**Kick-off: enclosed three-axis corona treatment cell**

Our customers bond and print plastic strips that shed glue and ink. They need an enclosed cell that activates one face of each strip just before that step. An operator loads by hand.

**Work**
- Polypropylene strips, 240 x 48 x 2 mm, 21 g each.
- 150 strips an hour, with 15 s allowed for each unloading and loading.
- Loading height 850 to 1050 mm. Fixture and parts together weigh up to 15 kg.
- Head travel at least 450 mm across, 350 mm in depth and 180 mm upright, for later fixtures. Speed in the plane at least 350 mm/s.

**Given equipment**
- Arc generator for two air-blown heads: 432 x 350 x 240 mm, 28 kg, 1 kW, four M8 at 340 x 250 mm in its base, two 48 mm hoses.
- Ceramic nozzles, 62 x 22 mm, which work 3 to 15 mm from the strip.
- House 15.6-inch touch panel at standing eye height, and 22 mm control devices.

**Site**
- A bay 1.25 m square, not counting the operator's screen and its support. Ceiling 2.5 m.
- At most 500 kg, for the hall crane.
- Hall at 5 to 40 °C.
- 400 V three-phase, at most 1.9 kW. Air at 6 bar. Exhaust pipe of 100 mm at the rear.

**Safety**
- The operator must not reach moving axes or a live arc.
- Ozone under 0.1 ppm whenever the cell opens.
- Two-channel emergency stop.

**Business**
- Twenty cells a year, at a build cost of 40,000 euros.
- We build special machines. Our press brake folds 1250 mm at most, and no piece may need tooling above 2,000 euros.

# The design

## What 150 strips an hour asks

Ozone sets the pace. I assume 3 ppm in the chamber after a run. The chamber holds about 1.2 m³, and a fan moving 5 m³/min changes that air four times in 60 s. With good mixing, 3 ppm x e⁻⁴ = 0.05 ppm.

A load therefore takes 60 s of purge, 15 s of handling and about 5 s of treatment. That makes 45 loads an hour, so three strips a load give 135 and four give 180. I take four.

The strips lie 72.5 mm apart and the heads 145 mm apart. One pass treats strips 1 and 3. A 72.5 mm step and a second pass treat 2 and 4. At 300 mm/s a pass takes 240 / 300 = 0.8 s.

## What moves, and how the strips get in

| Choice | Option | Verdict |
|---|---|---|
| Depth axis | Work travels under a fixed bridge | A 362 mm fixture with 350 mm of travel sweeps 712 mm, which fits. But up to 15 kg with loose strips is accelerated on every pass, and the loading device needs a drive that lets go. Loses |
| | Bridge travels over still work | Chosen |
| Bridge drive | A screw at each end | Second motor, drive and screw, kept in step. Loses on cost |
| | One screw at the left, right end floating | Chosen; the guide must take the yaw |
| Loading | Lifting door | The operator reaches in under the gantry. Loses |
| | Hand drawer | Chosen; its opening is only 434 x 98 mm |

The drawer travels 500 mm. The fixture's rear edge lies 400 mm behind the front, so it comes out 100 mm clear. The slides carry 45 kg a pair. A solenoid lock holds the drawer until the purge is done, and its contacts remove torque from the drives, close the Z brake and stop the arc.

The generator stands on a shelf above the gantry, so its hoses hang to the heads. Electrics and fan go below the table.

## Keeping the bridge square

Y's peak thrust is 1074 N. The worst lever is the saddle at the right buffer, 677 mm from the screw: 1074 x 0.677 = 727 Nm, even if all the moving mass sat there. Guide blocks inside the 110 mm carriage could stand about 55 mm apart. I put a size 15 rail on the outer edge of the module's base plate instead, with blocks 150 mm apart. Each then takes 727 / 0.15 = 4.8 kN, against 16 kN static. A milled cheek ties them to the adapter plate, and two 6 mm dowels keep the beam square on it. At the right, a 4 mm folded bracket gives sideways, so the two rails don't fight.

## Force on each axis

Masses are estimates and include the turning screw and rotor. Hose drag is taken as 20 N.

| Axis | Needs | Motor and screw | Rated / peak |
|---|---|---|---|
| Y | 43 kg x 4 m/s² + 20 = 192 N | 200 W, 15 x 10 | 362 / 1074 N |
| X | 22 kg x 4 m/s² + 20 = 108 N | 100 W, 15 x 10 | 181 / 543 N |
| Z | 7 kg weight + 20 N + 27 kg x 2.5 m/s² = 156 N | 100 W with brake, 12 x 5 | 339 / 1018 N |

X and Y run at 400 mm/s, or 2400 rpm. An angular contact pair holds each screw at one end. The other end floats by 1 mm, because the aluminium grows more than the steel.

If Y runs away, its ring buffer takes ½ x 43 x 0.4² + 1074 x 0.004 = 7.7 J. At 970 N/mm that is 4 mm and 3.9 kN. The bridge, about 26 kg, then slows at (3900 - 1074) / 43 = 66 m/s². At the worst lever that loads each guide block with 26 x 66 x 0.677 / 0.15 = 7.7 kN, still under half its static rating. One block is pulled, though, and the M4 rail screws, 60 mm apart, have still to be worked out for that before release. So has a runaway at the motor's full 3000 rpm, or 500 mm/s, unless the drive caps it.

Z's motor stands beside its screw and drives it through a 1:1 belt; in line, its 136 mm would add to the slide's height. Z's stroke ends with the nozzles 3 mm above the strips. The hard bottom buffer touches 2 mm above the fixture's lands, and metal meets metal at 1 mm.

## Light strips under an air blast

The strips weigh 21 g, so four sprung shoes run ahead of the arc. They ride on the lands between and beside the pockets, 0.5 mm above the strips, and overlap the edges without rubbing the treated face. Each spring gives about 4.4 N at work, plus 1.3 N of rod weight.

The fixture is PTFE, on which the arc leaves no track. Over 356 mm between its pins it grows about 2 mm more than the aluminium from 5 to 40 °C, so one pin stands in a slot with 2 mm each way.

## Pieces for twenty cells a year

No piece that we make needs a mould or die of its own.

| Pieces | Material | Process, and what it asks |
|---|---|---|
| Posts | Steel S235, 3 mm | Laser, fold, weld. At 2158 mm they exceed the brake, so each is two lengths joined at 1152 mm |
| Rails, window frames | S235 tube | Sawn or mitred, welded |
| Doors, panels, fascia, shelf | Steel DC01, 1.5 to 3 mm | Laser, fold, coat |
| Table | Aluminium 6061, 15 mm | Laser, drill. About 38 kg; steel would add 72 kg and use up nearly all the mass allowance |
| Module bodies, carriages, saddle, beam | Aluminium 6061 | Milled; X and Y share carriage, bearing block and tail block |
| Pedestals | S235 | Turned column welded to a laser-cut flange |
| Head shells, belt guard | PA12 | Powder printing. The shells carry cold air only |
| Panes | Polycarbonate, 5 mm | Routed |
| Shoes, sleeves | Acetal | Milled, turned |
| Screen housing | Aluminium 5052 and 6061 | Folded shell, milled caps, welded |

Motors, screws, guides, bearings, arm joints, drawer slides, lock, fan and controls are bought.

## Leads and hoses that must flex

The thickest chain cable is 8 mm and needs 7.5 x 8 = 60 mm of radius, so both chains have R63. One feeds the bridge, the other the saddle. From there the Z leads hang in loops. The thickest has R48, exactly the 6 diameters allowed for free hanging. That leaves nothing to spare, so the real bend must be measured over Z's stroke, and the loop widened if it falls short. Clean air purges the X and Y modules against ozone.

## Getting it together, and back apart

1. Weld and coat the frame, then fit the wired control plate.
2. Bring the 994 mm table through the 800 mm front opening at 45° and swing it down. Fit fan and drawer.
3. Build the X and Y modules on the bench. Mount Y, align its screw to the rail, then add beam, X and Z.
4. Fit window frames, shelf, generator, cladding and screen.

The rear panel gives access to the electrics and needs a key. The front doors open only on the air unit and fan.

## Check against the brief

| Target | Verdict |
|---|---|
| 150 strips/h | To be tested; 180 if 60 s of purge is enough |
| Loading at 850 to 1050 mm | Met: strips at 951 mm |
| 15 kg on the drawer | Met: 15 kg and about 5 kg of drawer, on slides rated 45 kg a pair |
| Travel 450 x 350 x 180 mm | Met: 500 x 400 x 200 mm |
| 350 mm/s | Met: 400 mm/s |
| Gap 3 to 15 mm | Met at the 5 mm we work at. 3 mm isn't shown: Z's stroke ends there, and the height tolerances must be added up and the stroke lowered to suit |
| Generator, hoses, panel, 22 mm devices | Met: bolts at 340 x 250 mm, 48 mm hoses, 22.3 mm holes; panel from 1.36 to 1.62 m |
| Bay 1.25 m | Met: 1.11 m deep from key to isolator handle, 1.01 m wide, with drawer and doors shut. Open: with the drawer out it is 1.61 m deep, and the buyer must say whether the aisle may take that |
| Ceiling 2.5 m | Met: 2.24 m |
| 500 kg | 420 kg estimated; to be weighed |
| 5 to 40 °C | Met for the fixture and screws by calculation (the longest screw needs 0.3 mm of its 1 mm float); the electrics at 40 °C to be tested |
| 400 V, 6 bar, 100 mm exhaust | Met: isolator for 400 V, air unit for 10 bar, duct of 100 mm |
| 1.9 kW | To be tested: generator 1000, drives 400, fan 120 and 24 V supply 240 W make 1.76 kW before losses |
| Ozone under 0.1 ppm | To be tested with a meter; an ozone switch backs up the timer |
| Guarding and emergency stop | Two channels each; to be tested |
| 40,000 euros | Not costed; the parts list must be priced before release. Served by one Y screw, shared module pieces, and printed, folded and milled parts |
| Tooling under 2,000 euros | Not costed; drilling jigs and templates, each still to be priced, but no moulds |

Trade-offs, and what stays open:

- The drawer's low opening admits flat parts only, and X travels further than the drawer is wide. Only 54 mm is left above the drawer plate, so the buyer must say how tall and wide later fixtures will be; larger ones need a larger opening.
- The shoes leave each strip about 46 mm before the arc does. Whether the blast lifts that loose end is open; if it does, a second row of shoes must follow the heads.
- With Z raised, a shoe turned 45° has 1.7 mm left beside the Y module when X's buffer touches. The buffer yields about 1.8 mm, so a runaway may graze it. The shoe must change: corners of 6 mm radius instead of 4 would leave 2.5 mm.
- Purging takes three quarters of the cycle.

design.py (build123d, millimetres) builds the pieces and their assembly, and ends with product, the parts list, where each made piece names the folder of its shop programs. Part 1 of 7:

FILE: design.py
"""Enclosed corona treatment cell: an XYZ gantry sweeps two blown-arc heads over strips that lie in a hand drawer."""

import math
from functools import cache

from build123d import *


UP, DOWN, RIGHT, LEFT, BACK, FRONT = (0, 0, 1), (0, 0, -1), (1, 0, 0), (-1, 0, 0), (0, 1, 0), (0, -1, 0)
SIDES = (-1, 1)
CUT = Mode.SUBTRACT


def grid(first, second):
    return [(a, b) for a in first for b in second]


def both(*sizes):
    return [side * size for size in sizes for side in SIDES]


def span(half, middle=0):
    return middle - half, middle + half


def polar(radius, count, start=45):
    angles = [math.radians(start + 360 * k / count) for k in range(count)]
    return [(radius * math.cos(a), radius * math.sin(a)) for a in angles]


# ---------------------------------------------------------------- metric screws
PITCH = {3: 0.5, 4: 0.7, 5: 0.8, 6: 1, 8: 1.25, 12: 1.75, 24: 3}
CORE = {3: 2.5, 4: 3.3, 5: 4.2, 6: 5, 8: 6.8, 12: 10.2, 24: 21}
CLEAR = {3: 3.4, 4: 4.5, 5: 5.5, 6: 6.6, 8: 9}
CAP_HEAD = {3: 5.5, 4: 7, 5: 8.5, 6: 10, 8: 13}
OVERSIZE = {5: 6.6, 6: 8, 8: 10.5}  # takes up the tolerance of the welded frame
COUNTERBORE = {3: 6, 4: 8, 5: 9.5, 6: 11, 8: 14.5}
KEY = {3: 2.5, 4: 3, 5: 4, 6: 5, 8: 6}
SUNK_HEAD = 2.24  # ISO 10642: head diameter over thread diameter
DRILL_POINT = 118
CLINCH_HOLE, CLINCH_D = {4: 5.4, 5: 6.4}, {4: 7.9, 5: 8.7}
RIVET_HOLE, RIVET_L = {4: 6, 5: 7, 6: 9}, {4: 10, 5: 11, 6: 14}  # blind rivet nuts
LEAD_IN, EDGE_CHAMFER = 0.5, 1.5

# ---------------------------------------------------------------- cables
# Screened servo cables for energy chains, rated for bends of 7.5 diameters in a chain, 6 hanging free and 4 at rest:
# power 4 x 0.5 mm2, the same with a brake pair, encoder, and a lead for three sensors
POWER_D, BRAKE_POWER_D, ENCODER_D, LEAD_D, EARTH_D, AIR_D = 7, 8, 6.5, 4.5, 4, 4
CHAIN_R = 63

# ---------------------------------------------------------------- frame
HALF = 500
POST, TUBE_WALL, TUBE_R = 100, 3, 4
OPENING = HALF - POST  # half the clear width between two posts
POST_AT = HALF - POST / 2
POST_RETURN = 55  # the two inner faces of a post; a strip closes the bevel between them, which no stock tube has
STRIP_HALF = (POST - POST_RETURN - TUBE_WALL) / math.sqrt(2)
STRIP_BACK = (POST_RETURN - TUBE_WALL) / math.sqrt(2)  # from the post's axis
FLOOR_GAP, POST_TOP, HEIGHT = 80, 2238, 2240  # the roof lies on the posts' plugs, so that the collar of a DIN 580 lifting eye seats on solid metal
POST_SEAM = 1152  # the press brake folds 1250 mm: each post is butt-welded onto a leg and dressed flush
LEG_ZS, POST_ZS = (FLOOR_GAP, POST_SEAM), (POST_SEAM, POST_TOP)
RAIL_H, RAIL_D, LIGHT_WALL = 100, 50, 2
WAIST_Z, MID_Z, HEADER_Z = 785, 1690, 1985
TABLE_T, TABLE_Z = 15, 900
FOOT_PLUG_T, TOP_PLUG_T, BACKING_T, FOOT_THREAD, EYE_THREAD = 20, 12, 8, 24, 12
BEARER = 50
CABINET_FLOOR_T = 1.5
POST_CABLE_Z, POST_CABLE_D = 735, 36
GENERATOR_CABLE_Z = 1880
Y_CABLE_Z = 965

# A wall's pieces are drawn with x along the wall and y inward from the posts' outer faces.
WALLS = {name: Rot(0, 0, 90 * k) * Pos(0, -HALF) for k, name in enumerate(("front", "right", "rear", "left"))}
# A corner's pieces are drawn about the axis of the right rear post, and its strip with y toward that axis.
CORNERS = {sides: Rot(0, 0, 90 * k) * Pos(POST_AT, POST_AT) for k, sides in enumerate(((1, 1), (-1, 1), (-1, -1), (1, -1)))}
STRIPS = {sides: at * Rot(0, 0, -45) * Pos(0, -STRIP_BACK - TUBE_WALL) for sides, at in CORNERS.items()}

# ---------------------------------------------------------------- doors, panels, fascia
SKIN_T = 1.5
LOWER_Z, LOWER_HALF_H, LOWER_HALF_W = 482, 298, 397  # middle and half sizes of doors and panels
DOOR_T, DOOR_GAP, DOOR_DEPTH = 2, 2, 20
HINGE_X, HINGE_T, HINGE_LEAF, HINGE_H = 410, 8, 40, 50
HINGE_ZS, HINGE_HOLE_X, HINGE_HOLE_ZS = both(205), 25, both(15)
PULL_X, PULL_W, PULL_H = 58, 44, 92
CATCH_HOLES = [(x, 32) for x in both(22)]
PANEL_Y, PANEL_FLANGE = 2.5, 18
PANEL_SCREWS = grid(both(386), both(215))
PANEL_SLOTS, PANEL_SLOT_W = both(75, 292), 87
LUG, LUG_H, LUG_T = 30, 50, 8
VENTS = grid(both(180, 280), range(-220, -119, 20))
AIR_INLET, NETWORK_INLET = (380, -366), (130, 225)  # in the cabinet's floor; on the rear panel
FASCIA_T, FASCIA_Z, FASCIA_FLANGE = 2, HEADER_Z + RAIL_H, 35
FASCIA_TOP = HEIGHT - FASCIA_T
FASCIA_SCREWS = grid(both(475), (2110, 2208))
FASCIA_VENTS = grid(range(-350, 351, 100), range(50, 111, 20))
FASCIA_FOOT_SCREWS = [(x, 42) for x in both(250)]
ROOF_SCREWS = [(x, 20) for x in (-360, 0, 360)]

# ---------------------------------------------------------------- windows
BAR, BAR_D, BAR_WALL, PANE_T, PANE_Y = 25, 15, 2, 5, 3
BAR_Y = PANE_Y + PANE_T + BAR_D / 2
PANE_PITCH, PANE_HOLE, PANE_GAP = 225, 8, 2  # room for the frame's tolerance, and for the pane to grow with heat
SHIM_T, FRAME_GAP = 1, 2  # beside and above a window frame; its shims are picked to the measured opening, and stuck on before it goes in
FRAME_HALF = OPENING - SHIM_T
NOTCH_HALF, NOTCH_H = 217, 98
TALL_H, SIDE_H, TOP_Z = HEADER_Z - TABLE_Z, MID_Z - TABLE_Z, MID_Z + RAIL_H
TOP_H = HEADER_Z - TOP_Z
# length, pane screws, screws into the post, mitred ends
BARS = {
    "Tall upright": (TALL_H - FRAME_GAP, range(60, TALL_H, PANE_PITCH), (170, 620, 1000), (1, 1)),
    "Side upright": (SIDE_H - FRAME_GAP, range(60, SIDE_H, PANE_PITCH), (170, 620), (1, 1)),
    "Short upright": (TOP_H - FRAME_GAP, span(65, TOP_H / 2), (TOP_H / 2,), (1, 1)),
    "Cross bar": (2 * FRAME_HALF, [FRAME_HALF + x for x in both(PANE_PITCH / 2, 1.5 * PANE_PITCH)], (), (1, 1)),
    "Sill bar": (FRAME_HALF - NOTCH_HALF - BAR, (49, 134), (), (1, 0)),
    "Notch post": (NOTCH_H + BAR, (62,), (), (0, 1)),
    "Notch bar": (2 * (NOTCH_HALF + BAR), [NOTCH_HALF + BAR + x for x in (-177, 0, 177)], (), (1, 1)),
}

# ---------------------------------------------------------------- controls
PLATE_W, PLATE_H, PLATE_T = 80, 190, 2
UPPER_PLATE_Z, LOWER_PLATE_Z = 1282, 1022
PLATE_SCREWS = grid(both(35), both(88))
BUTTON_HOLE, KEYWAY_W, KEYWAY_TOP = 22.3, 3.2, 24.1  # IEC 60947-5-1, 22 mm devices
CONTACTS_W, CONTACTS_H, BUTTON_DEPTH, CONTACTS_ROOM = 30, 40, 42, 5  # their contact blocks, and the room round them in a post
LEFT_BUTTONS, RIGHT_BUTTONS, KEY_BUTTONS = (41, -9, -59), (61, -9, -59), (43, -7, -57)
ISOLATOR_SCREWS = grid(both(26), (700, 760))
OZONE_Y, OZONE_ZS, OZONE_LEAD_Z = -456, (1665, 1684), 1620

# ---------------------------------------------------------------- linear modules
# A module is drawn with x along it from the bearing block's face, y across and z up from its back.
MODULE_HALF, MODULE_WALL_H, MODULE_FLOOR, MODULE_ROOM = 43, 44, 6, 31
RECESS_BACK, RECESS_BOTTOM, RECESS_TOP = 38, 16, 32  # for the sensors
SCREW_H, SCREW_D, SCREW_LEAD, NUT_D = 38, 15, 10, 28
COVER_HALF, COVER_H, COVER_T, COVER_SCREW_YS = 32, 56, 2, both(22)
COVER_GROOVE_YS, WALL_HOLE_PITCH = both(18), 150
CARRIAGE_L, ARM_H, WING_H, WING_Y = 110, (46, 54), 62, 38
GUIDE_W, GUIDE_T, GUIDE_BLOCK_H, GUIDE_BLOCK_XS = 42, 9.5, 22, both(27.5)  # X's wide miniature guide, size 15
GUIDE_HOLE_YS, GUIDE_BLOCK_HOLES = both(11.5), grid(both(10), both(22.5))
SEAT_PLAY, SEAT_EDGE = 0.4, 8  # the tail block and X's rail are pushed against one flank of a milled groove, the lower one on X, and screwed down
SEAT_YS = (-GUIDE_W / 2, GUIDE_W / 2 + SEAT_PLAY)
CARRIAGE_SCREWS, CARRIAGE_SEAT = [(at + x, y) for at in GUIDE_BLOCK_XS for x, y in GUIDE_BLOCK_HOLES], 30
WING_NEAR, WING_FAR = 14, 42
NUT_SCREWS, NUT_FLANGE_T = grid(both(16.5), span(8.5, SCREW_H)), 10
END_SCREWS, END_DOWELS = grid(both(37), (8, 38)), [(y, 4) for y in both(26)]
# A ring buffer of 970 N/mm stops the bridge from 400 mm/s under peak thrust in 4 mm; the nut's screw heads are 8 mm from the block when it touches.
BUFFER_BORE, BUFFER_D, BUFFER_L, BUFFER_SEAT = 17, 28, 12, 1
BEARING_BLOCK_L, BRACKET_L, TAIL_L, END_CAP_T = 24, 50, 16, 10
MOTOR_FACE, BRACKET_SINK = -BEARING_BLOCK_L - BRACKET_L, 16
BEARING_D, BEARING_W, JOURNAL_D, SHOULDER = 26, 8, 10, -6  # 7000 and 6000
BEARING_SHIM, SEAT_GRIP = 0.5, 0.008  # a shim is picked to nip the outer rings of each pair; the far bearings sit on k5 seats
BEARING_FLOAT = 1  # room behind each far bearing's outer ring, since the aluminium grows more than the steel screw
COUPLING_KEYS = [(x, 8) for x in (-58, -36)]  # ways for the key of the coupling's screws
OVERTRAVEL, LIMIT_LAG = 7, 1  # from the end of Y's stroke to its buffer, and of X's or Y's to its limit sensor
# X's buffers are longer and harder, 1700 N/mm: they stop the saddle in 1.8 mm, before an outer shoe reaches the Y module or a pedestal.
X_OVERTRAVEL, X_BUFFER_L = 2, 17
SENSOR_H, SENSOR_LEAD_AT, CHANNEL_AT = 26, (35, 20), (35, 22)
TAIL_SCREW_YS, BASE_SCREW_YS = both(14), both(37)
TAIL_THREAD = 6  # two screws hold the tail block down against the blow on its buffer
HOOD_SCREWS_Y, HOOD_SCREWS_X = [(-50, y) for y in both(30)], [(y, 10) for y in both(24)]
X_STROKE, Y_STROKE, Z_STROKE = (-67, 433), (-9, 391), (-53.5, 146.5)  # the controller brakes each axis within these
X_RANGE, Y_RANGE = ((low - over, high + over) for (low, high), over in ((X_STROKE, X_OVERTRAVEL), (Y_STROKE, OVERTRAVEL)))  # buffer to buffer
Z_LIMITS, Z_RANGE = (-53.8, 147), (-54, 151)  # sensor to sensor and buffer to buffer: Z stops with its nozzles above the fixture
# flange, body length, pilot, bolt circle, screw, shaft, shaft length
SERVO_200, SERVO_100, SERVO_BRAKE = (60, 80, 50, 70, 5, 14, 30), (40, 78, 30, 46, 4, 8, 25), (40, 126, 30, 46, 4, 8, 25)
PLUG_XS, PLUG_H = both(9), 10

PEDESTAL_X, PEDESTAL_YS = 415, (-320, 205)
PEDESTALS = grid(both(PEDESTAL_X), PEDESTAL_YS)
SLIM_PEDESTAL, SLIM_FOOT_D = (PEDESTAL_X, PEDESTAL_YS[0]), 38  # the last shoe passes this column's foot at the right end of X
FLANGE_D, FLANGE_T, FLANGE_SCREWS = 120, 12, polar(45, 4)
COLUMN_TOP, PEDESTAL_TOP, PEDESTAL_BLOCK, COLUMN_D = 1075, 1095, 45, 35
BASE_PLATE_T = 15
Y_ORIGIN, X_ORIGIN = (-PEDESTAL_X, 225, PEDESTAL_TOP + BASE_PLATE_T), (-324, -187, 1270)


class Module:
    """The sizes in which the X and the Y module differ."""

    def __init__(self, place, travel, from_motor, overtravel, buffer, length, side, servo, base_screws, guide_screws=(), clips=()):
        self.place, self.length, self.side, self.servo = place, length, side, servo
        first, limit = buffer + NUT_FLANGE_T, overtravel - LIMIT_LAG
        self.tail = first + CARRIAGE_L + travel[1] - travel[0] + buffer
        self.carriage = first + CARRIAGE_L / 2 + from_motor
        self.guide_screws, self.base_screws = grid(guide_screws, GUIDE_HOLE_YS), grid(base_screws, BASE_SCREW_YS)
        self.sensors, self.clips = (first + limit, 70, self.tail - buffer - limit), clips
        self.wall_holes = grid(range(129, length - 30, WALL_HOLE_PITCH), both((MODULE_ROOM + MODULE_HALF) / 2))
        self.cover_screws = grid((-BEARING_BLOCK_L / 2, length + END_CAP_T / 2), COVER_SCREW_YS)


Y_MODULE = Module(Plane(Y_ORIGIN, FRONT, UP).location, Y_RANGE, Y_RANGE[1], OVERTRAVEL, BUFFER_L, 576, -1, SERVO_200, (54, 294, 494))
X_MODULE = Module(Plane(X_ORIGIN, RIGHT, FRONT).location, X_RANGE, -X_RANGE[0], X_OVERTRAVEL, X_BUFFER_L, 781, 1, SERVO_100, (50, 290, 530, 740), (29, 229, 349, 469, 629), (279, 429))

# ---------------------------------------------------------------- bridge
# The bridge's pieces are drawn from the line where the X module's back meets the beam's underside.
BRIDGE = Pos(0, X_ORIGIN[1], 1207)
BEAM_XS, BEAM_FRONT, BEAM_REAR, BEAM_SEAT, BEAM_T = (-458, 476), -MODULE_WALL_H, 67, 20, 10
BEAM_AXIS = BEAM_SEAT + MODULE_HALF
BEAM_SCREW_YS, ADAPTER_SCREW_XS, FLOAT_SCREW_X = (-22, 20), both(22), 363
WEB_SCREWS, BEAM_EARTH = [(x, BEAM_T / 2) for x in range(-440, 461, 150)], (434, 25)
ADAPTER_HALF, ADAPTER_T, SPACER_T, ADAPTER_YS, SPACER_YS = 45, 20, 15, (-127, 30), (-84, 62)
ADAPTER = BRIDGE * Pos(-PEDESTAL_X, 0, -SPACER_T - ADAPTER_T)
BEAM_DOWELS, BEAM_DOWEL_D, BEAM_DOWEL_L = [(-34, -36), (34, 20)], 6, 35  # keep the beam square on the adapter plate
Y_CARRIAGE_Y = Y_ORIGIN[1] - Y_MODULE.carriage - X_ORIGIN[1]
TRAY_T, GUIDE_BEAM_W, GUIDE_BEAM_T, GUIDE_BEAM_YS = 2, 35, 20, (-350, 270)
SUPPORT_Z = PEDESTAL_TOP + TRAY_T + GUIDE_BEAM_T
SUPPORT_YS, SUPPORT_SCREW_YS = (-240, 260), (-230, -110, 10, 130, 250)  # size 15 profile rail
SUPPORT_BLOCK_Y, SUPPORT_BLOCK_H, SUPPORT_BLOCK_HOLES, FLOAT_T = -188, 28, grid(both(13), both(13)), 4
# Y's rail lies on the outer edge of the base plate, where its blocks have room to stand far apart against the bridge's yaw. A cheek ties them to the adapter plate.
Y_GUIDE = Plane((-PEDESTAL_X - MODULE_HALF, 0, PEDESTAL_TOP + BASE_PLATE_T / 2), UP, LEFT).location
Y_RAIL_YS, Y_RAIL_END, Y_RAIL_PITCH = (-341, 299), 20, 60  # size 15 profile rail
Y_BLOCK_SPACING, Y_BLOCK_MIDDLE, Y_BLOCK_H, PROFILE_BLOCK_L, PROFILE_BLOCK_W = 150, -212, 24, 60, 34
Y_RAIL_SCREW_YS, Y_BLOCK_YS = range(Y_RAIL_YS[0] + Y_RAIL_END, Y_RAIL_YS[1], Y_RAIL_PITCH), span(Y_BLOCK_SPACING / 2, Y_BLOCK_MIDDLE)
Y_BLOCK_SCREWS = [(u, y + v) for y in Y_BLOCK_YS for u, v in SUPPORT_BLOCK_HOLES]
CHEEK_T, CHEEK_ROOM, CHEEK_SKIRT, CHEEK_KNEE, CHEEK_SINK = 7, 2, 21, -25, 9
CHEEK_TOP_YS, CHEEK_SCREWS = (-100, ADAPTER_YS[1]), [(y, ADAPTER_T / 2) for y in (-90, -76, 6, 20)]
CHEEK_FACE = -MODULE_HALF - Y_BLOCK_H - CHEEK_T
# width, height, bend radius, lower run, upper run, pitch
Y_CHAIN, X_CHAIN = (42, 22, CHAIN_R, 400, 95, 25), (34, 18, CHAIN_R, 440, 75, 20)
CHAIN_TAB, CHAIN_TAB_T, CHAIN_SCREW_YS = 16, 4, both(6)
TROUGH_XS, TROUGH_FRONT, TROUGH_WALL_H = (24.5, 73.5), -310, 32  # the chain's trough hangs beside the pedestal blocks, and leaves room for a window screw's key
Y_CHAIN_AT, X_CHAIN_AT = (PEDESTAL_X + sum(TROUGH_XS) / 2, -260, BRIDGE.position.Z - 2 * CHAIN_R - Y_CHAIN[1]), (-251, -159, 1217)  # under the middle of each bend
PLUG_BOX_XS, PLUG_BOX_D, PLUG_BOX_SCREW_XS = (425, 484), 50, (432, 460)
ENTRY_AT, ENTRY_SCREWS = (410, 320), [(x, 0) for x in both(34)]  # cable entry in the table

# ---------------------------------------------------------------- Z slide and heads
# These are drawn from the point where the Z screw's axis meets the underside of the head carrier.
SLIDE_AT = (X_ORIGIN[0] + X_MODULE.carriage, -276, 1085)
SLIDE = Pos(SLIDE_AT)
SADDLE_REAR, SADDLE_FLOOR, SADDLE_FRONT, SADDLE_ZS, CHANNEL_HALF = 27, 17, -4, (137, 250), 21
SADDLE_AXIS = X_ORIGIN[2] - SLIDE_AT[2]
SADDLE_SCREWS = grid(both(WING_NEAR), span(WING_Y, SADDLE_AXIS))
Z_PLATE_HALF, Z_PLATE_YS, Z_PLATE_TOP, CARRIER_T = 50, (-27, -17), 350, 20
Z_RAIL_XS, Z_RAIL_L, Z_RAIL_SCREWS, Z_BLOCK_ZS = both(35), 300, (37.5, 112.5, 162.5, 212.5, 287.5), (193.5, 232.5)  # size 12
Z_BLOCK_HOLES, Z_BLOCK_SEAT = grid(both(10), both(7.5)), 9
Z_BLOCK_SCREWS = [(x + u, z + v) for x, z in grid(Z_RAIL_XS, Z_BLOCK_ZS) for u, v in Z_BLOCK_HOLES]
Z_SCREW_D, Z_LEAD, Z_NUT_D, Z_NUT_FLANGE, Z_NUT_SCREW_XS = 12, 5, 24, 8, both(16)
NUT_BLOCK_ZS, NUT_BLOCK_SCREWS = (181, 217), grid(both(16.5), (190, 208))
Z_BEARING_D, Z_BEARING_W, Z_JOURNAL_D, Z_BUFFER_L = 22, 7, 8, 10  # 708 and 608
# At the bottom of Z a hard buffer under the top block lands on the nut's flange; 1 mm further the block itself stands on the nut's screw heads.
BOTTOM_BUFFER_BORE, BOTTOM_BUFFER_D, BOTTOM_BUFFER_L = 15, 24, 5
TOP_BLOCK_ZS, TOP_BLOCK_SCREWS = (NUT_BLOCK_ZS[1] + Z_NUT_FLANGE - Z_RANGE[0] + BOTTOM_BUFFER_L, 308), grid(both(15.5), (291, 301))
TONGUE_HALF, TONGUE_REAR = 20, 15
RETAINER_T, RETAINER_SCREWS = 3, grid(both(11), both(10.5))
Z_MOTOR_Y, Z_MOTOR_Z, PULLEY_D, PULLEY_ZS = -75, 8, 24.3, (-23, -9)  # HTD 5M, 16 teeth, belt 230 long
HUB_D, SCREW_HUB_ZS, MOTOR_HUB_ZS, PULLEY_SEAT, SCREW_END_D, FLAT = 20, (-33, -23), (-9, 1), -6, 6, 0.5
TAKE_UP, NUT_PLATE_HALF, NUT_PLATE_T = 2.5, 21, 4  # the motor slides so far each way, to fit and to tension the belt
GUARD_SCREWS, SLEEVE_SCREWS, PLATE_FOOT_SCREWS = [(x, -38) for x in both(24)], [(x, Z_MOTOR_Y) for x in both(24.5)], [(x, -22) for x in both(35)]
SLEEVE_W, SLEEVE_D, SLEEVE_TOP, CAP_H, CAP_SEAT = 60, 50, 147, 21, 8
SLEEVE_WALL, SLEEVE_R, LEAD_NOTCH_HALF, LEAD_NOTCH_Z, PILLAR_L = 2, 3, 24, 133, 120
# Z finds its home upward, away from the work: the lower flag covers the home sensor from 14 mm under the top limit up to the buffer.
Z_SENSOR_ZS, Z_SENSOR_Y, FLAG_ZS, FLAG_T = (165, 179, 213), 6, (-14, 6), 3  # home, top limit and bottom limit
Z_FLAG_ZS = (Z_SENSOR_ZS[1] - Z_LIMITS[1] - FLAG_ZS[1], Z_SENSOR_ZS[2] - Z_LIMITS[0] - FLAG_ZS[0])
BRACKET_X, BRACKET_SCREW_YS, BRACKET_STEP_Y, CHAIN_BRACKET_T = -35, (2, 18), 80, 4  # chain bracket on the saddle
SADDLE_EARTH, CARRIER_EARTH = (35, 8), (72.5, -72)
Z_LEAD_XS, Z_LEAD_DS, Z_LEAD_Y = (64, 74, 84), (BRAKE_POWER_D, ENCODER_D, EARTH_D), 13  # the slide's leads, where they hang beside the saddle
Z_LEAD_KNEE, Z_LEAD_SLANT = 155, 30  # from this height they slant back under the beam, so that their loop stays wide
LEAD_CLAMP_T, LEAD_SEAT_ZS, LEAD_GRIP, LEAD_CLAMP_SCREWS = 6, (-21, -9), 0.4, [(1, z) for z in (142, 150)]  # its seats are measured along the slant
HEAD_XS, HEAD_Y, HEAD_T, HEAD_TIP, NECK_D, NECK_TOP = both(72.5), -96, 32, -77, 40, 131
HEAD_SECTIONS = ((HEAD_TIP, 68, 28, 10), (-50, 82, HEAD_T, 12), (22, 82, HEAD_T, 12), (72, 44, 41, 18))  # z, width, thickness, radius
HEAD_WALL, HEAD_SCREW_XS, HEAD_SCREW_Z = 3, both(16.5), 10
HOLDER_ZS, HOLDER_SCREWS, ELECTRODE_XS = (-48, -20), [(x, -28) for x in both(8)], both(18)
HOLDER_HALF, NOZZLE_SPIGOT = 25, 8
CUFF_Z, CUFF_TOP, HOSE_D = 111, 183, 48
BARB_ZS, BARB = (121, 127), 0.8  # on the neck
ROD_PITCH = 72.5
ROD_XS, ROD_Y = [ROD_PITCH * (k - 1.5) for k in range(4)], -157
ROD_D, ROD_BORE, ROD_THREAD, ROD_STUD = 10, 10.2, 6, 14  # the rod is drawn bar, and stays free when its sleeve is clamped
SLEEVE_OUTER, SLEEVE_SHANK, SPRING_ROOM, CLAMP_BORE, COLLAR_D, SLIT = 18, 15.96, 14.5, 16, 16, 1.5
NOSE_Y, ROD_BAR_T, CLAMP_W, CLAMP_ZS = -114, 10, 26, (-5, 15)
CLAMP_SCREW_XS, BAR_SCREWS, PINCH_AT = both(7), [(x, 8) for x in both(12)], (-13.5, 5)
SHOE_Z, SOLE_T, ROD_TOP, ROD_STROKE, SLEEVE_ZS, SPRING_ZS, COLLAR_H = -92, 10, 144, 15, (-62, 47), (-53, -11), 15
SHOE_W, SOLE_CHAMFER, SPARE_HOLE_X = 30, 1, 25

# ---------------------------------------------------------------- drawer, drawn from the middle of the table's top
TABLE = Pos(0, 0, TABLE_Z)
TABLE_SCREWS = [(at * Pos(x, BAR_Y)).position for at in WALLS.values() for x in both(200)] + [Vector(x, y) for x, y in grid(both(300), PEDESTAL_YS)]
RUNNER_X, RUNNER_T, RUNNER_Z, RUNNER_FRONT, RUNNER_L, RUNNER_STROKE = 188, 12.7, 18.5, -478, 500, 250
RUNNER_OUTER_HOLES, RUNNER_INNER_HOLES = (30, 130, 480), (30, 210, 400)
RUNNER_WASHER_T = 0.5  # keeps the tips of the outer runners' screws off the middle runners
SUPPORT_W, SUPPORT_H, SUPPORT_SCREWS = 15, 35, (70, 250, 440)
SIDE_W, SIDE_ZS, DRAWER_YS, DRAWER_HALF, DRAWER_T = 15, (8, 38), (-480, -45), 195, 6
SIDE_X = RUNNER_X - RUNNER_T - SIDE_W / 2
DRAWER_SCREW_YS, FRONT_T, FRONT_SCREW_Z, HANDLE_SCREW_XS = (-420, -230, -120), 12, 19, both(35)
FIXTURE_Z, FIXTURE_T, FIXTURE_YS, FIXTURE_PINS = SIDE_ZS[1] + DRAWER_T, 8, (-390, -100), [(x, -330) for x in both(178)]
APRON_HALF, APRON_Y = 165, -462  # carries the shoes to the front end of the Y stroke
PIN_D, PIN_HS = 8, (20, 7)  # a fixture that is turned round perches on the tall pin, and its handle then keeps the drawer open
PIN_PLAY, PIN_SLOT = 0.5, 2  # the short pin stands in a slot, so that the PTFE can grow and shrink so far on its aluminium plate
STRIP_W, STRIP_L, STRIP_Y, LOOP_X, LOOP_YS = 48, 240, -248, 178, (-290, -185)
STRIP_T, POCKET_PLAY, POCKET_DEPTH, RELIEF_D = 2, 0.5, 2.5, 10  # the strips lie 0.5 mm under the lands on which the shoes run
FINGER_W, FINGER_YS, FINGER_FLOOR = 20, (-12, 16), 2  # a notch about the rear end of each strip
TONGUE_SCREWS, LOCK_SCREWS = [(0, -72), (0, -56)], [(x, -25) for x in both(55)]
LOCK_LEAD_X = 90
FAN_Y, FAN_SCREWS, DUCT_Z, DUCT_D, DUCT_WALL, DUCT_YS = -160, polar(114, 4), 725, 100, 2.5, (-30, 525)
GRILLE = list(zip(both(13.5, 40.5, 67.5), (96, 96, 86, 86, 64, 64)))  # x and half length of slots 12 wide: 7 m/s at 300 m3/h
TABLE_EARTH, STRAP_EARTH, DRAWER_EARTH = (-300, 300), (-105, -410), (-160, 29)  # under the table; on it and on the drawer's side, for the drawer's earth strap

# ---------------------------------------------------------------- shelf and generator
SHELF_Z, SHELF_T, SHELF_YS, SHELF_LIP = 1715, 3, (-357, 150), 25
SHELF_HALF, SHELF_SCREW_X, SHELF_SCREW_YS, SHELF_EARTH = HALF - RAIL_D - 5, 430, (-300, -100, 100), (-380, 100)  # 5 mm clear of each rail
LEDGE_W, LEDGE_T, LEDGE_YS = 35, 8, (-335, 135)
GENERATOR_AT, GENERATOR_W, GENERATOR_D, GENERATOR_H = (-146, -355, SHELF_Z), 432, 350, 240  # from the middle of its front foot edge
GENERATOR_SCREWS, GENERATOR_FAN, GENERATOR_PANEL = grid(both(170), (55, 305)), (-121, 133), (78, 144)
HOSE_Y, HOSE_HOLE, OUTLET_Z = 78, 64, 120
LAMP_X, LAMP_YS, LAMP_SCREW_YS = -397, (-395, 215), (-250, 60)

# ---------------------------------------------------------------- screen arm, drawn from its swivel
ARM_AT = (426, -636, 1978)
ARM_REACH, ARM_TUBE_Z, ARM_W, ARM_D, ARM_R = 576, 80, 60, 45, 8
ARM_TUBE_XS, DROP_ZS, SPIGOT_L, TUBE_SCREWS = (42, 507), (-220, 19), 40, (12, 28)
ARM_SCREWS, ARM_CABLE_Z, ARM_BORE, ARM_HOLE = grid(both(14), (-118, -33)), -76, 24, 25
ARM_RANGE, SCREEN_RANGE, SCREEN_TURN = (-150, 45), (-150, 150), -40
SCREEN_TOP, SCREEN_W, SCREEN_D, SCREEN_H, SCREEN_CAP, SCREEN_T = -275, 410, 130, 445, 20, 2
COUPLING_Y, COUPLING_SCREWS = 8, grid(both(22), both(22))
TOUCH_Z, TOUCH_SCREWS = -215, grid(both(150), both(121.5))
SCREEN_DOOR_SCREWS, SCREEN_HINGE_ZS = [(-191, z) for z in (-80, -365)], (-72, -375)

# ---------------------------------------------------------------- control plate, drawn from its face
# It parts the cabinet: the electrics face the rear panel, which takes a key to unscrew, and the doors open on the air unit and the fan only.
CONTROL_T, UPRIGHT_XS, UPRIGHT_D = 2, (422, 472), 25
UPRIGHT_Y, UPRIGHT_ZS = PEDESTAL_YS[1] + BEARER / 2, (FLOOR_GAP + RAIL_H + CABINET_FLOOR_T, WAIST_Z)
CONTROL = Pos(0, UPRIGHT_Y + CONTROL_T, 430) * Rot(0, 0, 180)
CONTROL_HALF_W, CONTROL_ZS, CONTROL_SCREWS = 447, (-246, 452), grid(both(434), (-195, 245))
PARTITION_HOLE_X, PARTITION_HOLE_D = 392, 50
UPPER_ROW, LOWER_ROW, TRUNKING_Z = 110, -120, -10
DRIVE_XS, FILTER_X, TAB_ZS, DRIVE_PLUG = (-340, -280, -220), -140, both(88), 83
BOARD_X, BOARD_W, BOARD_H, BOARD_T, BOARD_LIFT, BOARD_HOLES = -20, 130, 90, 1.6, 8, grid(both(60), both(40))
BOARD_PLUGS = {"Y sensors": -40, "X sensors": -20, "Z sensors": 0, "generator": 20, "brake": 30, "supply": 50, "PLC": 10}
XH_DEPTH, VH_DEPTH = 9.7, 13.9  # from the board's edge to the pins of its JST sockets: VH for the supply, XH for the rest
DIN_RAILS, DIN_L, DIN_SCREW_XS = ((230, UPPER_ROW), (-230, LOWER_ROW), (120, LOWER_ROW)), 320, both(152)
PLATE_EARTH, POST_EARTH = (330, -120), (-470, 700)  # on the control plate; on the left rear leg
TRUNKING_HALF, TRUNKING_SCREW_XS = 368, (-360, 10, 360)
AIR_UNIT_AT, AIR_PLATE_T, AIR_SCREWS = (260, -341, 640), 4, [(x, 62) for x in both(70)]  # hung from the front bearer, 160 mm behind the doors
# x, z, width, height, depth
DEVICES = {
    "Motion controller": [(150, UPPER_ROW, 110, 100, 75)], "Network switch": [(230, UPPER_ROW, 30, 100, 75)],
    "Safety relay": [(280, UPPER_ROW, 23, 100, 115)], "Guard relay": [(330, UPPER_ROW, 45, 100, 115)],
    "Power supply": [(200, LOWER_ROW, 63, 125, 113)], "Load terminals": [(50, LOWER_ROW, 130, 60, 72)],
    "Terminal row": [(-340, LOWER_ROW, 62, 60, 55)], "Main breaker": [(-280, LOWER_ROW, 54, 85, 70)],
    "Branch breakers": [(-220, LOWER_ROW, 54, 85, 70)], "Contactor": [(x, LOWER_ROW, 45, 70, 75) for x in (-160, -110)],
}


# ================================================================ features, used inside BuildPart
def seats(points, way):
    """Places at the points, with z along way."""
    return [Plane(Vector(p), z_dir=way).location for p in points]


def block(xs, ys, zs, mode=Mode.ADD):
    with Locations((min(xs), min(ys), min(zs))):
        Box(*(max(s) - min(s) for s in (xs, ys, zs)), align=Align.MIN, mode=mode)


def rounds(points, way, d, length, mode=Mode.ADD):
    with Locations(*seats(points, way)):
        Cylinder(d / 2, length, align=(Align.CENTER, Align.CENTER, Align.MIN), mode=mode)


def cones(points, way, d, end_d, length, mode=Mode.ADD):
    with Locations(*seats(points, way)):
        Cone(d / 2, end_d / 2, length, align=(Align.CENTER, Align.CENTER, Align.MIN), mode=mode)


def further(points, way, length):
    return [Vector(p) + Vector(way) * length for p in points]


def drill(points, way, d, depth):
    rounds(points, way, d, depth, CUT)


def lead_in(points, way, d):
    cones(points, way, d + 2 * LEAD_IN, d, LEAD_IN, CUT)


def tap(points, way, size, depth):
    """Blind threads: the core hole runs three pitches further and ends in the drill's point."""
    drilled = depth + 3 * PITCH[size]
    drill(points, way, size, depth)
    drill(points, way, CORE[size], drilled)
    cones(further(points, way, drilled), way, CORE[size], 0, CORE[size] / 2 / math.tan(math.radians(DRILL_POINT / 2)), CUT)


def counterbore(points, way, size, depth, sunk):
    drill(points, way, CLEAR[size], depth)
    drill(points, way, COUNTERBORE[size], sunk)


def countersink(points, way, size, depth):
    drill(points, way, CLEAR[size], depth)
    cones(points, way, SUNK_HEAD * size, CLEAR[size], (SUNK_HEAD * size - CLEAR[size]) / 2, CUT)


def outline(corners):
    """A sketch through corners (u, v) or (u, v, radius)."""
    with BuildSketch() as sketch:
        Polygon(*[c[:2] for c in corners], align=None)
        for u, v, *radius in corners:
            if any(radius):
                fillet(sketch.vertices().sort_by_distance((u, v, 0))[0], radius[0])
    return sketch.sketch


def rectangle(us, vs, radius=0):
    return [(us[0], vs[0], radius), (us[1], vs[0], radius), (us[1], vs[1], radius), (us[0], vs[1], radius)]


def mirrored(half):
    """The right half of an outline, closed by its mirror image."""
    return [*half, *((-u, *rest) for u, *rest in reversed(half))]


def prism(corners, axis, ends, mode=Mode.ADD):
    """Extrudes an outline in (y, z), (x, z) or (x, y) along the axis x, y or z."""
    plane, way = {"x": (Plane.YZ, RIGHT), "y": (Plane.XZ, BACK), "z": (Plane.XY, UP)}[axis]
    extrude(Pos(Vector(way) * min(ends)) * (plane * outline(corners)), max(ends) - min(ends), dir=way, mode=mode)


def turned(corners, axis="z", at=(0, 0, 0), mode=Mode.ADD):
    """Revolves an outline of (radius, place along the axis)."""
    plane, way = {"x": (Plane((0, 0, 0), UP, BACK), RIGHT), "z": (Plane.XZ, UP)}[axis]
    revolve(Pos(at) * (plane * outline(corners)), Axis(at, way), mode=mode)


def folded(path, t):
    """The section of a sheet that lies left of the path. Bends are square, with an inside radius of one thickness."""
    ways = [(Vector(b) - Vector(a)).normalized() for a, b in zip(path, path[1:])]
    one, other = [], []
    for point, before, after in zip(path, [None, *ways], [*ways, None]):
        shift = sum((Vector(-w.Y, w.X) * t for w in (before, after) if w is not None), Vector())
        turn = 0 if before is None or after is None else round(before.cross(after).Z)
        one.append((*point, {0: 0, 1: 2 * t, -1: t}[turn]))
        other.append((point[0] + shift.X, point[1] + shift.Y, {0: 0, 1: t, -1: 2 * t}[turn]))
    return one + other[::-1]


def tube(us, vs, wall, radius, axis, ends):
    prism(rectangle(us, vs, radius), axis, ends)
    prism(rectangle((us[0] + wall, us[1] - wall), (vs[0] + wall, vs[1] - wall), radius - wall), axis, ends, CUT)


def hexagon(flats, zs, mode=Mode.ADD):
    prism(polar(flats / math.sqrt(3), 6, 0), "z", zs, mode)


def at_x(x, points):
    return [(x, y, z) for y, z in points]


def at_y(y, points):
    return [(x, y, z) for x, z in points]


def at_z(z, points):
    return [(x, y, z) for x, y in points]


# ================================================================ standard parts
@cache
def make_cap_screw(size, length):
    """ISO 4762"""
    r, head = size / 2, CAP_HEAD[size] / 2
    with BuildPart() as screw:
        turned([(0, -length), (0.76 * r, -length), (r, 0.12 * size - length), (r, 0), (head, 0), (head, 0.9 * size), (head - 0.1 * size, size), (0, size)])
        hexagon(KEY[size], (0.45 * size, size), CUT)
    return screw.part


@cache
def make_button_screw(size, length):
    """ISO 7380-1"""
    r, head, high = size / 2, 0.95 * size, 0.55 * size
    with BuildPart() as screw:
        with BuildSketch(Plane.XZ):
            with BuildLine():
                Polyline((0.4 * size, high), (0, high), (0, -length), (0.76 * r, -length), (r, 0.12 * size - length), (r, 0), (head, 0), (head, 0.15 * high))
                RadiusArc((head, 0.15 * high), (0.4 * size, high), -1.1 * size)
            make_face()
        revolve()
        hexagon(KEY[size] * 0.75, (0.35 * high, high), CUT)
    return screw.part


def make_flanged_screw():
    """ISO 7380-2, M5 x 16"""
    with BuildPart() as screw:
        add(make_button_screw(5, 16))
        rounds([(0, 0, 0)], UP, 11.8, 0.9)
    return screw.part


def make_runner_screw():
    """M4 x 18 button head with a captive washer, from the washer's underside"""
    with BuildPart() as screw:
        with Locations((0, 0, RUNNER_WASHER_T)):
            add(make_button_screw(4, 18))
        rounds([(0, 0, 0)], UP, 8, RUNNER_WASHER_T)
    return screw.part


@cache
def make_sunk_screw(size, length):
    """ISO 10642"""
    r, head = size / 2, SUNK_HEAD * size / 2
    with BuildPart() as screw:
        turned([(0, -length), (0.8 * r, -length), (r, 0.1 * size - length), (r, r - head), (head, 0), (0, 0)])
        hexagon(KEY[size] * 0.75, (-0.44 * size, 0), CUT)
    return screw.part


def make_set_screw(size, length):
    """ISO 4026"""
    with BuildPart() as screw:
        turned([(0, -length), (0.38 * size, -length), (size / 2, 0.12 * size - length), (size / 2, 0), (0, 0)])
        hexagon(size / 2, (-0.4 * length, 0), CUT)
    return screw.part


def make_nut(size, flats, height):
    """ISO 4032 and 4035"""
    corner = flats / math.sqrt(3)
    with BuildPart() as nut:
        hexagon(flats, (0, height))
        turned([(size / 2, 0), (flats / 2 - 0.1, 0), (corner + 0.1, 0.2 * height), (corner + 0.1, 0.8 * height), (flats / 2 - 0.1, height), (size / 2, height)], mode=Mode.INTERSECT)
    return nut.part


def make_stop_nut():
    """ISO 7040, M6"""
    with BuildPart() as nut:
        hexagon(10, (0, 5.2))
        cones([(0, 0, 5.2)], UP, 9.4, 8, 1.8)
        drill([(0, 0, 0)], UP, 6, 7)
    return nut.part


def make_lock_nut(size, d, height):
    """A bearing lock nut with two flats; a radial screw locks it to the thread."""
    with BuildPart() as nut:
        turned(rectangle((size / 2, d / 2), (0, height)))
        block(span(d), span(d / 2 - 1), (0, height), Mode.INTERSECT)
    return nut.part


def make_dowel(d, length):
    """ISO 8745. The ridges of its grooved half stand 0.15 mm over the diameter, and are drawn as a plain 0.04"""
    with BuildPart() as dowel:
        r, edge = d / 2, d / 10
        turned([(0, 0), (r - edge, 0), (r + 0.02, edge), (r + 0.02, length / 2), (r, length / 2), (r, length - edge), (r - edge, length), (0, length)])
    return dowel.part


def make_centre_dowel(d, length):
    """ISO 8742, about its middle. The ridges of its grooved middle third are drawn as a plain 0.04 over the diameter"""
    r, edge, end = d / 2, d / 10, length / 2
    half = [(r + 0.02, length / 6), (r, length / 6), (r, end - edge), (r - edge, end), (0, end)]
    with BuildPart() as dowel:
        turned([*((u, -z) for u, z in reversed(half)), *half])
    return dowel.part


def make_ring(bore, d, zs):
    """A spacer, insert, standoff, buffer or coil spring."""
    with BuildPart() as ring:
        turned(rectangle((bore / 2, d / 2), zs))
    return ring.part


def make_clinch_nut(size):
    r, shank, body = size / 2, CLINCH_HOLE[size] / 2, CLINCH_D[size] / 2
    with BuildPart() as nut:
        turned([(r, -0.9), (shank, -0.9), (shank, 0), (body, 0), (body, 2), (r, 2)])
    return nut.part


def make_rivet_nut(size):
    """Flush with the wall; the bulge that setting raises behind the wall is left off"""
    return make_ring(size, RIVET_HOLE[size], (-RIVET_L[size], 0))


STUD_FLANGE = 1.5


def make_weld_stud():
    """M5 x 10. The wide flange is masked during coating, and bears the lug."""
    with BuildPart() as stud:
        turned([(0, 0), (5.5, 0), (5.5, STUD_FLANGE), (2.5, STUD_FLANGE), (2.5, 10), (0, 10)])
    return stud.part


def make_inner_ring(bore, d, width):
    return make_ring(bore, bore + 0.32 * (d - bore), (0, width))

def make_outer_ring(bore, d, width):
    """With its balls and shields."""
    inner, shield = (bore + 0.32 * (d - bore)) / 2 + 0.05, (d - 0.3 * (d - bore)) / 2
    with BuildPart() as ring:
        turned([(inner, 0.3), (shield, 0.3), (shield, 0), (d / 2, 0), (d / 2, width), (shield, width), (shield, width - 0.3), (inner, width - 0.3)])
    return ring.part


# ================================================================ frame
def post_nuts(sx, sy):
    """The rivet nuts in the post at the corner (sx, sy): size, place from its axis, and the way into the wall."""
    face, bar = POST / 2, POST / 2 - BAR_Y
    nuts = [(5, (-sx * face, sy * bar, TABLE_Z + z), (sx, 0, 0)) for z in BARS["Tall upright"][2]]
    nuts += [(5, (sx * bar, -sy * face, foot + z), (0, sy, 0)) for name, foot in (("Side upright", TABLE_Z), ("Short upright", TOP_Z)) for z in BARS[name][2]]
    nuts += [(5, (x - sx * POST_AT, sy * face, z), (0, -sy, 0)) for x, z in FASCIA_SCREWS if x * sx > 0]
    if sy < 0:
        nuts += [(5, (sx * (HINGE_X + HINGE_HOLE_X - POST_AT), -face, LOWER_Z + z + step), BACK) for z, step in grid(HINGE_ZS, HINGE_HOLE_ZS)]
    fittings = {(-1, -1): [(4, (face, OZONE_Y + POST_AT, z), LEFT) for z in OZONE_ZS], (1, 1): [(4, p, FRONT) for p in at_y(face, ISOLATOR_SCREWS)]}
    return nuts + fittings.get((sx, sy), [])


def post(sx, sy, zs):
    """Folded from sheet, and open at the inner corner."""
    face = POST / 2
    path = [(sx * u, sy * v) for u, v in ((face - POST_RETURN, -face), (face, -face), (face, face), (-face, face), (-face, face - POST_RETURN))]
    prism(folded(path[::sx * sy], TUBE_WALL), "z", zs)
    for size, at, way in post_nuts(sx, sy):
        if zs[0] < at[2] < zs[1]:
            drill([at], way, RIVET_HOLE[size], TUBE_WALL)


def behind_plate(level, buttons):
    drill([(x, -POST / 2, level + z) for x, z in PLATE_SCREWS], BACK, 3, TUBE_WALL)
    half = CONTACTS_H / 2 + CONTACTS_ROOM
    prism(rectangle(span(CONTACTS_W / 2 + CONTACTS_ROOM), (level + min(buttons) - half, level + max(buttons) + half), 5), "y", (-POST / 2, TUBE_WALL - POST / 2), CUT)


def front_leg(sx):
    with BuildPart() as part:
        post(sx, -1, LEG_ZS)
        behind_plate(LOWER_PLATE_Z, KEY_BUTTONS)
    return part.part


def make_left_front_leg():
    return front_leg(-1)


def make_right_front_leg():
    return front_leg(1)


def make_left_rear_leg():
    with BuildPart() as part:
        post(-1, 1, LEG_ZS)
    return part.part


def make_right_rear_leg():
    with BuildPart() as part:
        post(1, 1, LEG_ZS)
        drill([(0, POST / 2, POST_CABLE_Z)], FRONT, POST_CABLE_D, TUBE_WALL)  # behind the isolator
    return part.part


def make_left_front_post():
    with BuildPart() as part:
        post(-1, -1, POST_ZS)
        behind_plate(UPPER_PLATE_Z, LEFT_BUTTONS)
        drill([(POST / 2, OZONE_Y + POST_AT, OZONE_LEAD_Z)], LEFT, 9, TUBE_WALL)  # the switch's lead
    return part.part


def make_right_front_post():
    x0, z0 = ARM_AT[0] - POST_AT, ARM_AT[2]
    with BuildPart() as part:
        post(1, -1, POST_ZS)
        behind_plate(UPPER_PLATE_Z, RIGHT_BUTTONS)
        drill([(x0 + x, -POST / 2, z0 + z) for x, z in ARM_SCREWS], BACK, CLEAR[6], TUBE_WALL)
        drill([(x0, -POST / 2, z0 + ARM_CABLE_Z)], BACK, ARM_HOLE, TUBE_WALL)
    return part.part


def make_left_rear_post():
    with BuildPart() as part:
        post(-1, 1, POST_ZS)
    return part.part


def make_right_rear_post():
    with BuildPart() as part:
        post(1, 1, POST_ZS)
    return part.part


def corner_strip(holes):
    """Closes a post's inner corner; it runs unbroken past the seam, and the V along each edge takes stitch welds."""
    with BuildPart() as part:
        block(span(STRIP_HALF), (0, TUBE_WALL), (FLOOR_GAP, POST_TOP))
        drill([(0, 0, z) for z in holes], BACK, POST_CABLE_D, TUBE_WALL)
    return part.part


def make_corner_strip():
    return corner_strip([POST_CABLE_Z])


def make_cable_strip():
    return corner_strip([POST_CABLE_Z, Y_CABLE_Z, GENERATOR_CABLE_Z])


def plug(thickness, thread):
    inside = POST / 2 - TUBE_WALL - 0.05
    cut = inside - (STRIP_BACK - 0.05) * math.sqrt(2)
    with BuildPart() as part:
        prism([(cut, -inside), (inside, -inside, TUBE_R), (inside, inside, TUBE_R), (-inside, inside, TUBE_R), (-inside, cut)], "z", (0, thickness))
        drill([(0, 0, 0)], UP, thread, thickness)
    return part.part


def make_foot_plug():
    return plug(FOOT_PLUG_T, FOOT_THREAD)


def make_top_plug():
    """Tapped for a lifting eye, which draws the roof down onto it."""
    return plug(TOP_PLUG_T, EYE_THREAD)


def make_arm_backing():
    """Welded into the right front post behind the wall joint before the corner strip closes it"""
    with BuildPart() as part:
        prism(rectangle((-19.5, 60), (-135, -16), 3), "y", (0, BACKING_T))
        drill(at_y(0, ARM_SCREWS), BACK, 6, BACKING_T)
        drill([(0, 0, ARM_CABLE_Z)], BACK, ARM_HOLE, BACKING_T)
    return part.part


def rail(wall):
    tube((0, RAIL_D), (0, RAIL_H), wall, TUBE_R, "x", span(OPENING))


def make_plinth_rail():
    with BuildPart() as part:
        rail(LIGHT_WALL)
        drill([(0, RAIL_D / 2, 0)], UP, 6, LIGHT_WALL)  # vents it during welding
    return part.part


def make_waist_rail():
    with BuildPart() as part:
        rail(TUBE_WALL)
        drill([(p.X, BAR_Y, RAIL_H) for p in TABLE_SCREWS[:2]], DOWN, RIVET_HOLE[6], TUBE_WALL)
        drill(at_z(0, CATCH_HOLES), UP, RIVET_HOLE[4], TUBE_WALL)
    return part.part


def make_shelf_rail():
    with BuildPart() as part:
        rail(TUBE_WALL)
        drill([(0, RAIL_D, 0.7 * RAIL_H)], FRONT, 6, TUBE_WALL)  # vents it during welding
    return part.part


def make_shelf_ledge():
    """From its shelf rail's face."""
    middle = sum(LEDGE_YS) / 2
    with BuildPart() as part:
        block((-LEDGE_W, 0), [y - middle for y in LEDGE_YS], (-LEDGE_T, 0))
        drill([(SHELF_SCREW_X - HALF + RAIL_D, y - middle, 0) for y in SHELF_SCREW_YS], DOWN, 5, LEDGE_T)
    return part.part


def make_header_rail():
    with BuildPart() as part:
        rail(LIGHT_WALL)
        drill(at_z(RAIL_H, FASCIA_FOOT_SCREWS), DOWN, RIVET_HOLE[4], LIGHT_WALL)
    return part.part


def make_bearer():
    with BuildPart() as part:
        tube(span(BEARER / 2), (-BEARER, 0), TUBE_WALL, TUBE_R, "x", span(HALF - RAIL_D))
        drill([(p.X, 0, 0) for p in TABLE_SCREWS[-4::2]], DOWN, RIVET_HOLE[6], TUBE_WALL)
    return part.part


def make_plate_upright():
    """Carries the control plate, and closes the gap beside it"""
    with BuildPart() as part:
        tube(UPRIGHT_XS, span(UPRIGHT_D / 2), LIGHT_WALL, TUBE_R, "z", UPRIGHT_ZS)
        drill([(x, -UPRIGHT_D / 2, CONTROL.position.Z + z) for x, z in CONTROL_SCREWS if x > 0], BACK, RIVET_HOLE[6], UPRIGHT_D)  # through both walls, so that it serves either hand
    return part.part


def make_air_plate():
    with BuildPart() as part:
        prism(rectangle(span(85), (-25, TABLE_Z - TABLE_T - BEARER - AIR_UNIT_AT[2]), 2), "y", (0, AIR_PLATE_T))
        drill(at_y(0, AIR_SCREWS), BACK, 4, AIR_PLATE_T)
    return part.part


def notched(half, gap, radius):
    """A square that is notched for the four posts."""
    notch, bevel = OPENING - gap, HALF - POST_RETURN - 2
    quarter = [(half, notch), (bevel, notch, radius), (notch, bevel, radius), (notch, half)]
    return [(round(u * math.cos(a) - v * math.sin(a), 6), round(u * math.sin(a) + v * math.cos(a), 6), *r) for a in (0, math.pi / 2, math.pi, -math.pi / 2) for u, v, *r in quarter]


def make_cabinet_floor():
    with BuildPart() as part:
        prism(notched(HALF - 28, 1, 2), "z", (0, CABINET_FLOOR_T))
        drill(at_z(0, [AIR_INLET]), UP, BUTTON_HOLE, CABINET_FLOOR_T)
    return part.part


def make_panel_lug():
    with BuildPart() as part:
        prism(rectangle((-LUG, 0), span(LUG_H / 2)), "y", (0, LUG_T))
        drill([(PANEL_SCREWS[-1][0] - OPENING, 0, 0)], BACK, 8, LUG_T)
    return part.part


def make_foot():
    with BuildPart() as part:
        turned([(0, 0), (48, 0), (48, 3), (50, 3), (50, 11, 2), (18, 13), (FOOT_THREAD / 2, 13), (FOOT_THREAD / 2, 130), (0, 130)])
        hexagon(30, (12, 25))
    return part.part


def make_table():
    with BuildPart() as part:
        prism(notched(HALF - 3, 2, 5.5), "z", (-TABLE_T, 0))
        countersink(TABLE_SCREWS, DOWN, 6, TABLE_T)
        drill([(x + u, y + v, 0) for x, y in PEDESTALS for u, v in FLANGE_SCREWS], DOWN, 8, TABLE_T)
        drill(at_z(0, grid(both(RUNNER_X + SUPPORT_W / 2), [RUNNER_FRONT + y for y in SUPPORT_SCREWS]) + LOCK_SCREWS + [STRAP_EARTH]), DOWN, 5, TABLE_T)
        # exhaust grille under the drawer, and the cable entry
        for x, half in GRILLE:
            prism(rectangle(span(6, x), span(half, FAN_Y), 5.5), "z", (-TABLE_T, 0), CUT)
        countersink([(x, FAN_Y + y, 0) for x, y in FAN_SCREWS], DOWN, 5, TABLE_T)
        prism(rectangle(span(27, ENTRY_AT[0]), span(12, ENTRY_AT[1]), 5.5), "z", (-TABLE_T, 0), CUT)
        drill([(ENTRY_AT[0] + x, ENTRY_AT[1] + y, 0) for x, y in ENTRY_SCREWS], DOWN, 5, TABLE_T)
        drill([(LOCK_LEAD_X, LOCK_SCREWS[0][1], 0)], DOWN, 9, TABLE_T)  # the lock's lead
        tap(at_z(-TABLE_T, [TABLE_EARTH]), UP, 5, 8.5)
    return part.part


# ================================================================ doors, panels, fascia, roof
def make_door():
    xs, zs, bend = (DOOR_GAP, LOWER_HALF_W), span(LOWER_HALF_H), 2 * DOOR_T
    with BuildPart() as part:
        prism(folded([(xs[0], DOOR_DEPTH), (xs[0], 0), (xs[1], 0), (xs[1], DOOR_DEPTH)], DOOR_T), "z", (zs[0] + bend + 1, zs[1] - bend - 1))
        prism(folded([(DOOR_DEPTH, zs[1]), (0, zs[1]), (0, zs[0]), (DOOR_DEPTH, zs[0])], DOOR_T), "x", (xs[0] + bend + 1, xs[1] - bend - 1))
        prism(rectangle(span(PULL_W / 2 + 0.2, PULL_X), span(PULL_H / 2 + 0.2), 2), "y", (0, DOOR_T), CUT)
        drill([(HINGE_X - HINGE_HOLE_X, 0, z + step) for z, step in grid(HINGE_ZS, HINGE_HOLE_ZS)], BACK, CLINCH_HOLE[5], DOOR_T)
    return part.part


def make_door_pull():
    with BuildPart() as part:
        prism(rectangle(span(PULL_W / 2 + 6), span(PULL_H / 2 + 6), 3), "y", (-2, 0))
        chamfer(part.faces().sort_by(Axis.Y)[0].edges(), 1.5)
        prism(rectangle(span(PULL_W / 2), span(PULL_H / 2), 2), "y", (0, 22))
        prism(rectangle(span(PULL_W / 2 - 2), span(PULL_H / 2 - 2), 2), "y", (-2, 20), CUT)
        for side in SIDES:  # barbs behind the door's sheet
            prism([(side * PULL_W / 2, DOOR_T), (side * (PULL_W / 2 + 0.7), DOOR_T), (side * PULL_W / 2, 6)], "z", span(15))
    return part.part


def hinge_leaf(side, knuckles, gaps):
    prism([(0, 0), (side * HINGE_LEAF, 0, 2), (side * HINGE_LEAF, HINGE_T), (0, HINGE_T)], "z", span(HINGE_H / 2))
    for low, high in gaps:
        drill([(0, 0, low)], UP, 10.4, high - low)
    for low, high in knuckles:
        rounds([(0, 0, low)], UP, 10, high - low)
    countersink([(side * HINGE_HOLE_X, 0, z) for z in HINGE_HOLE_ZS], BACK, 5, HINGE_T)
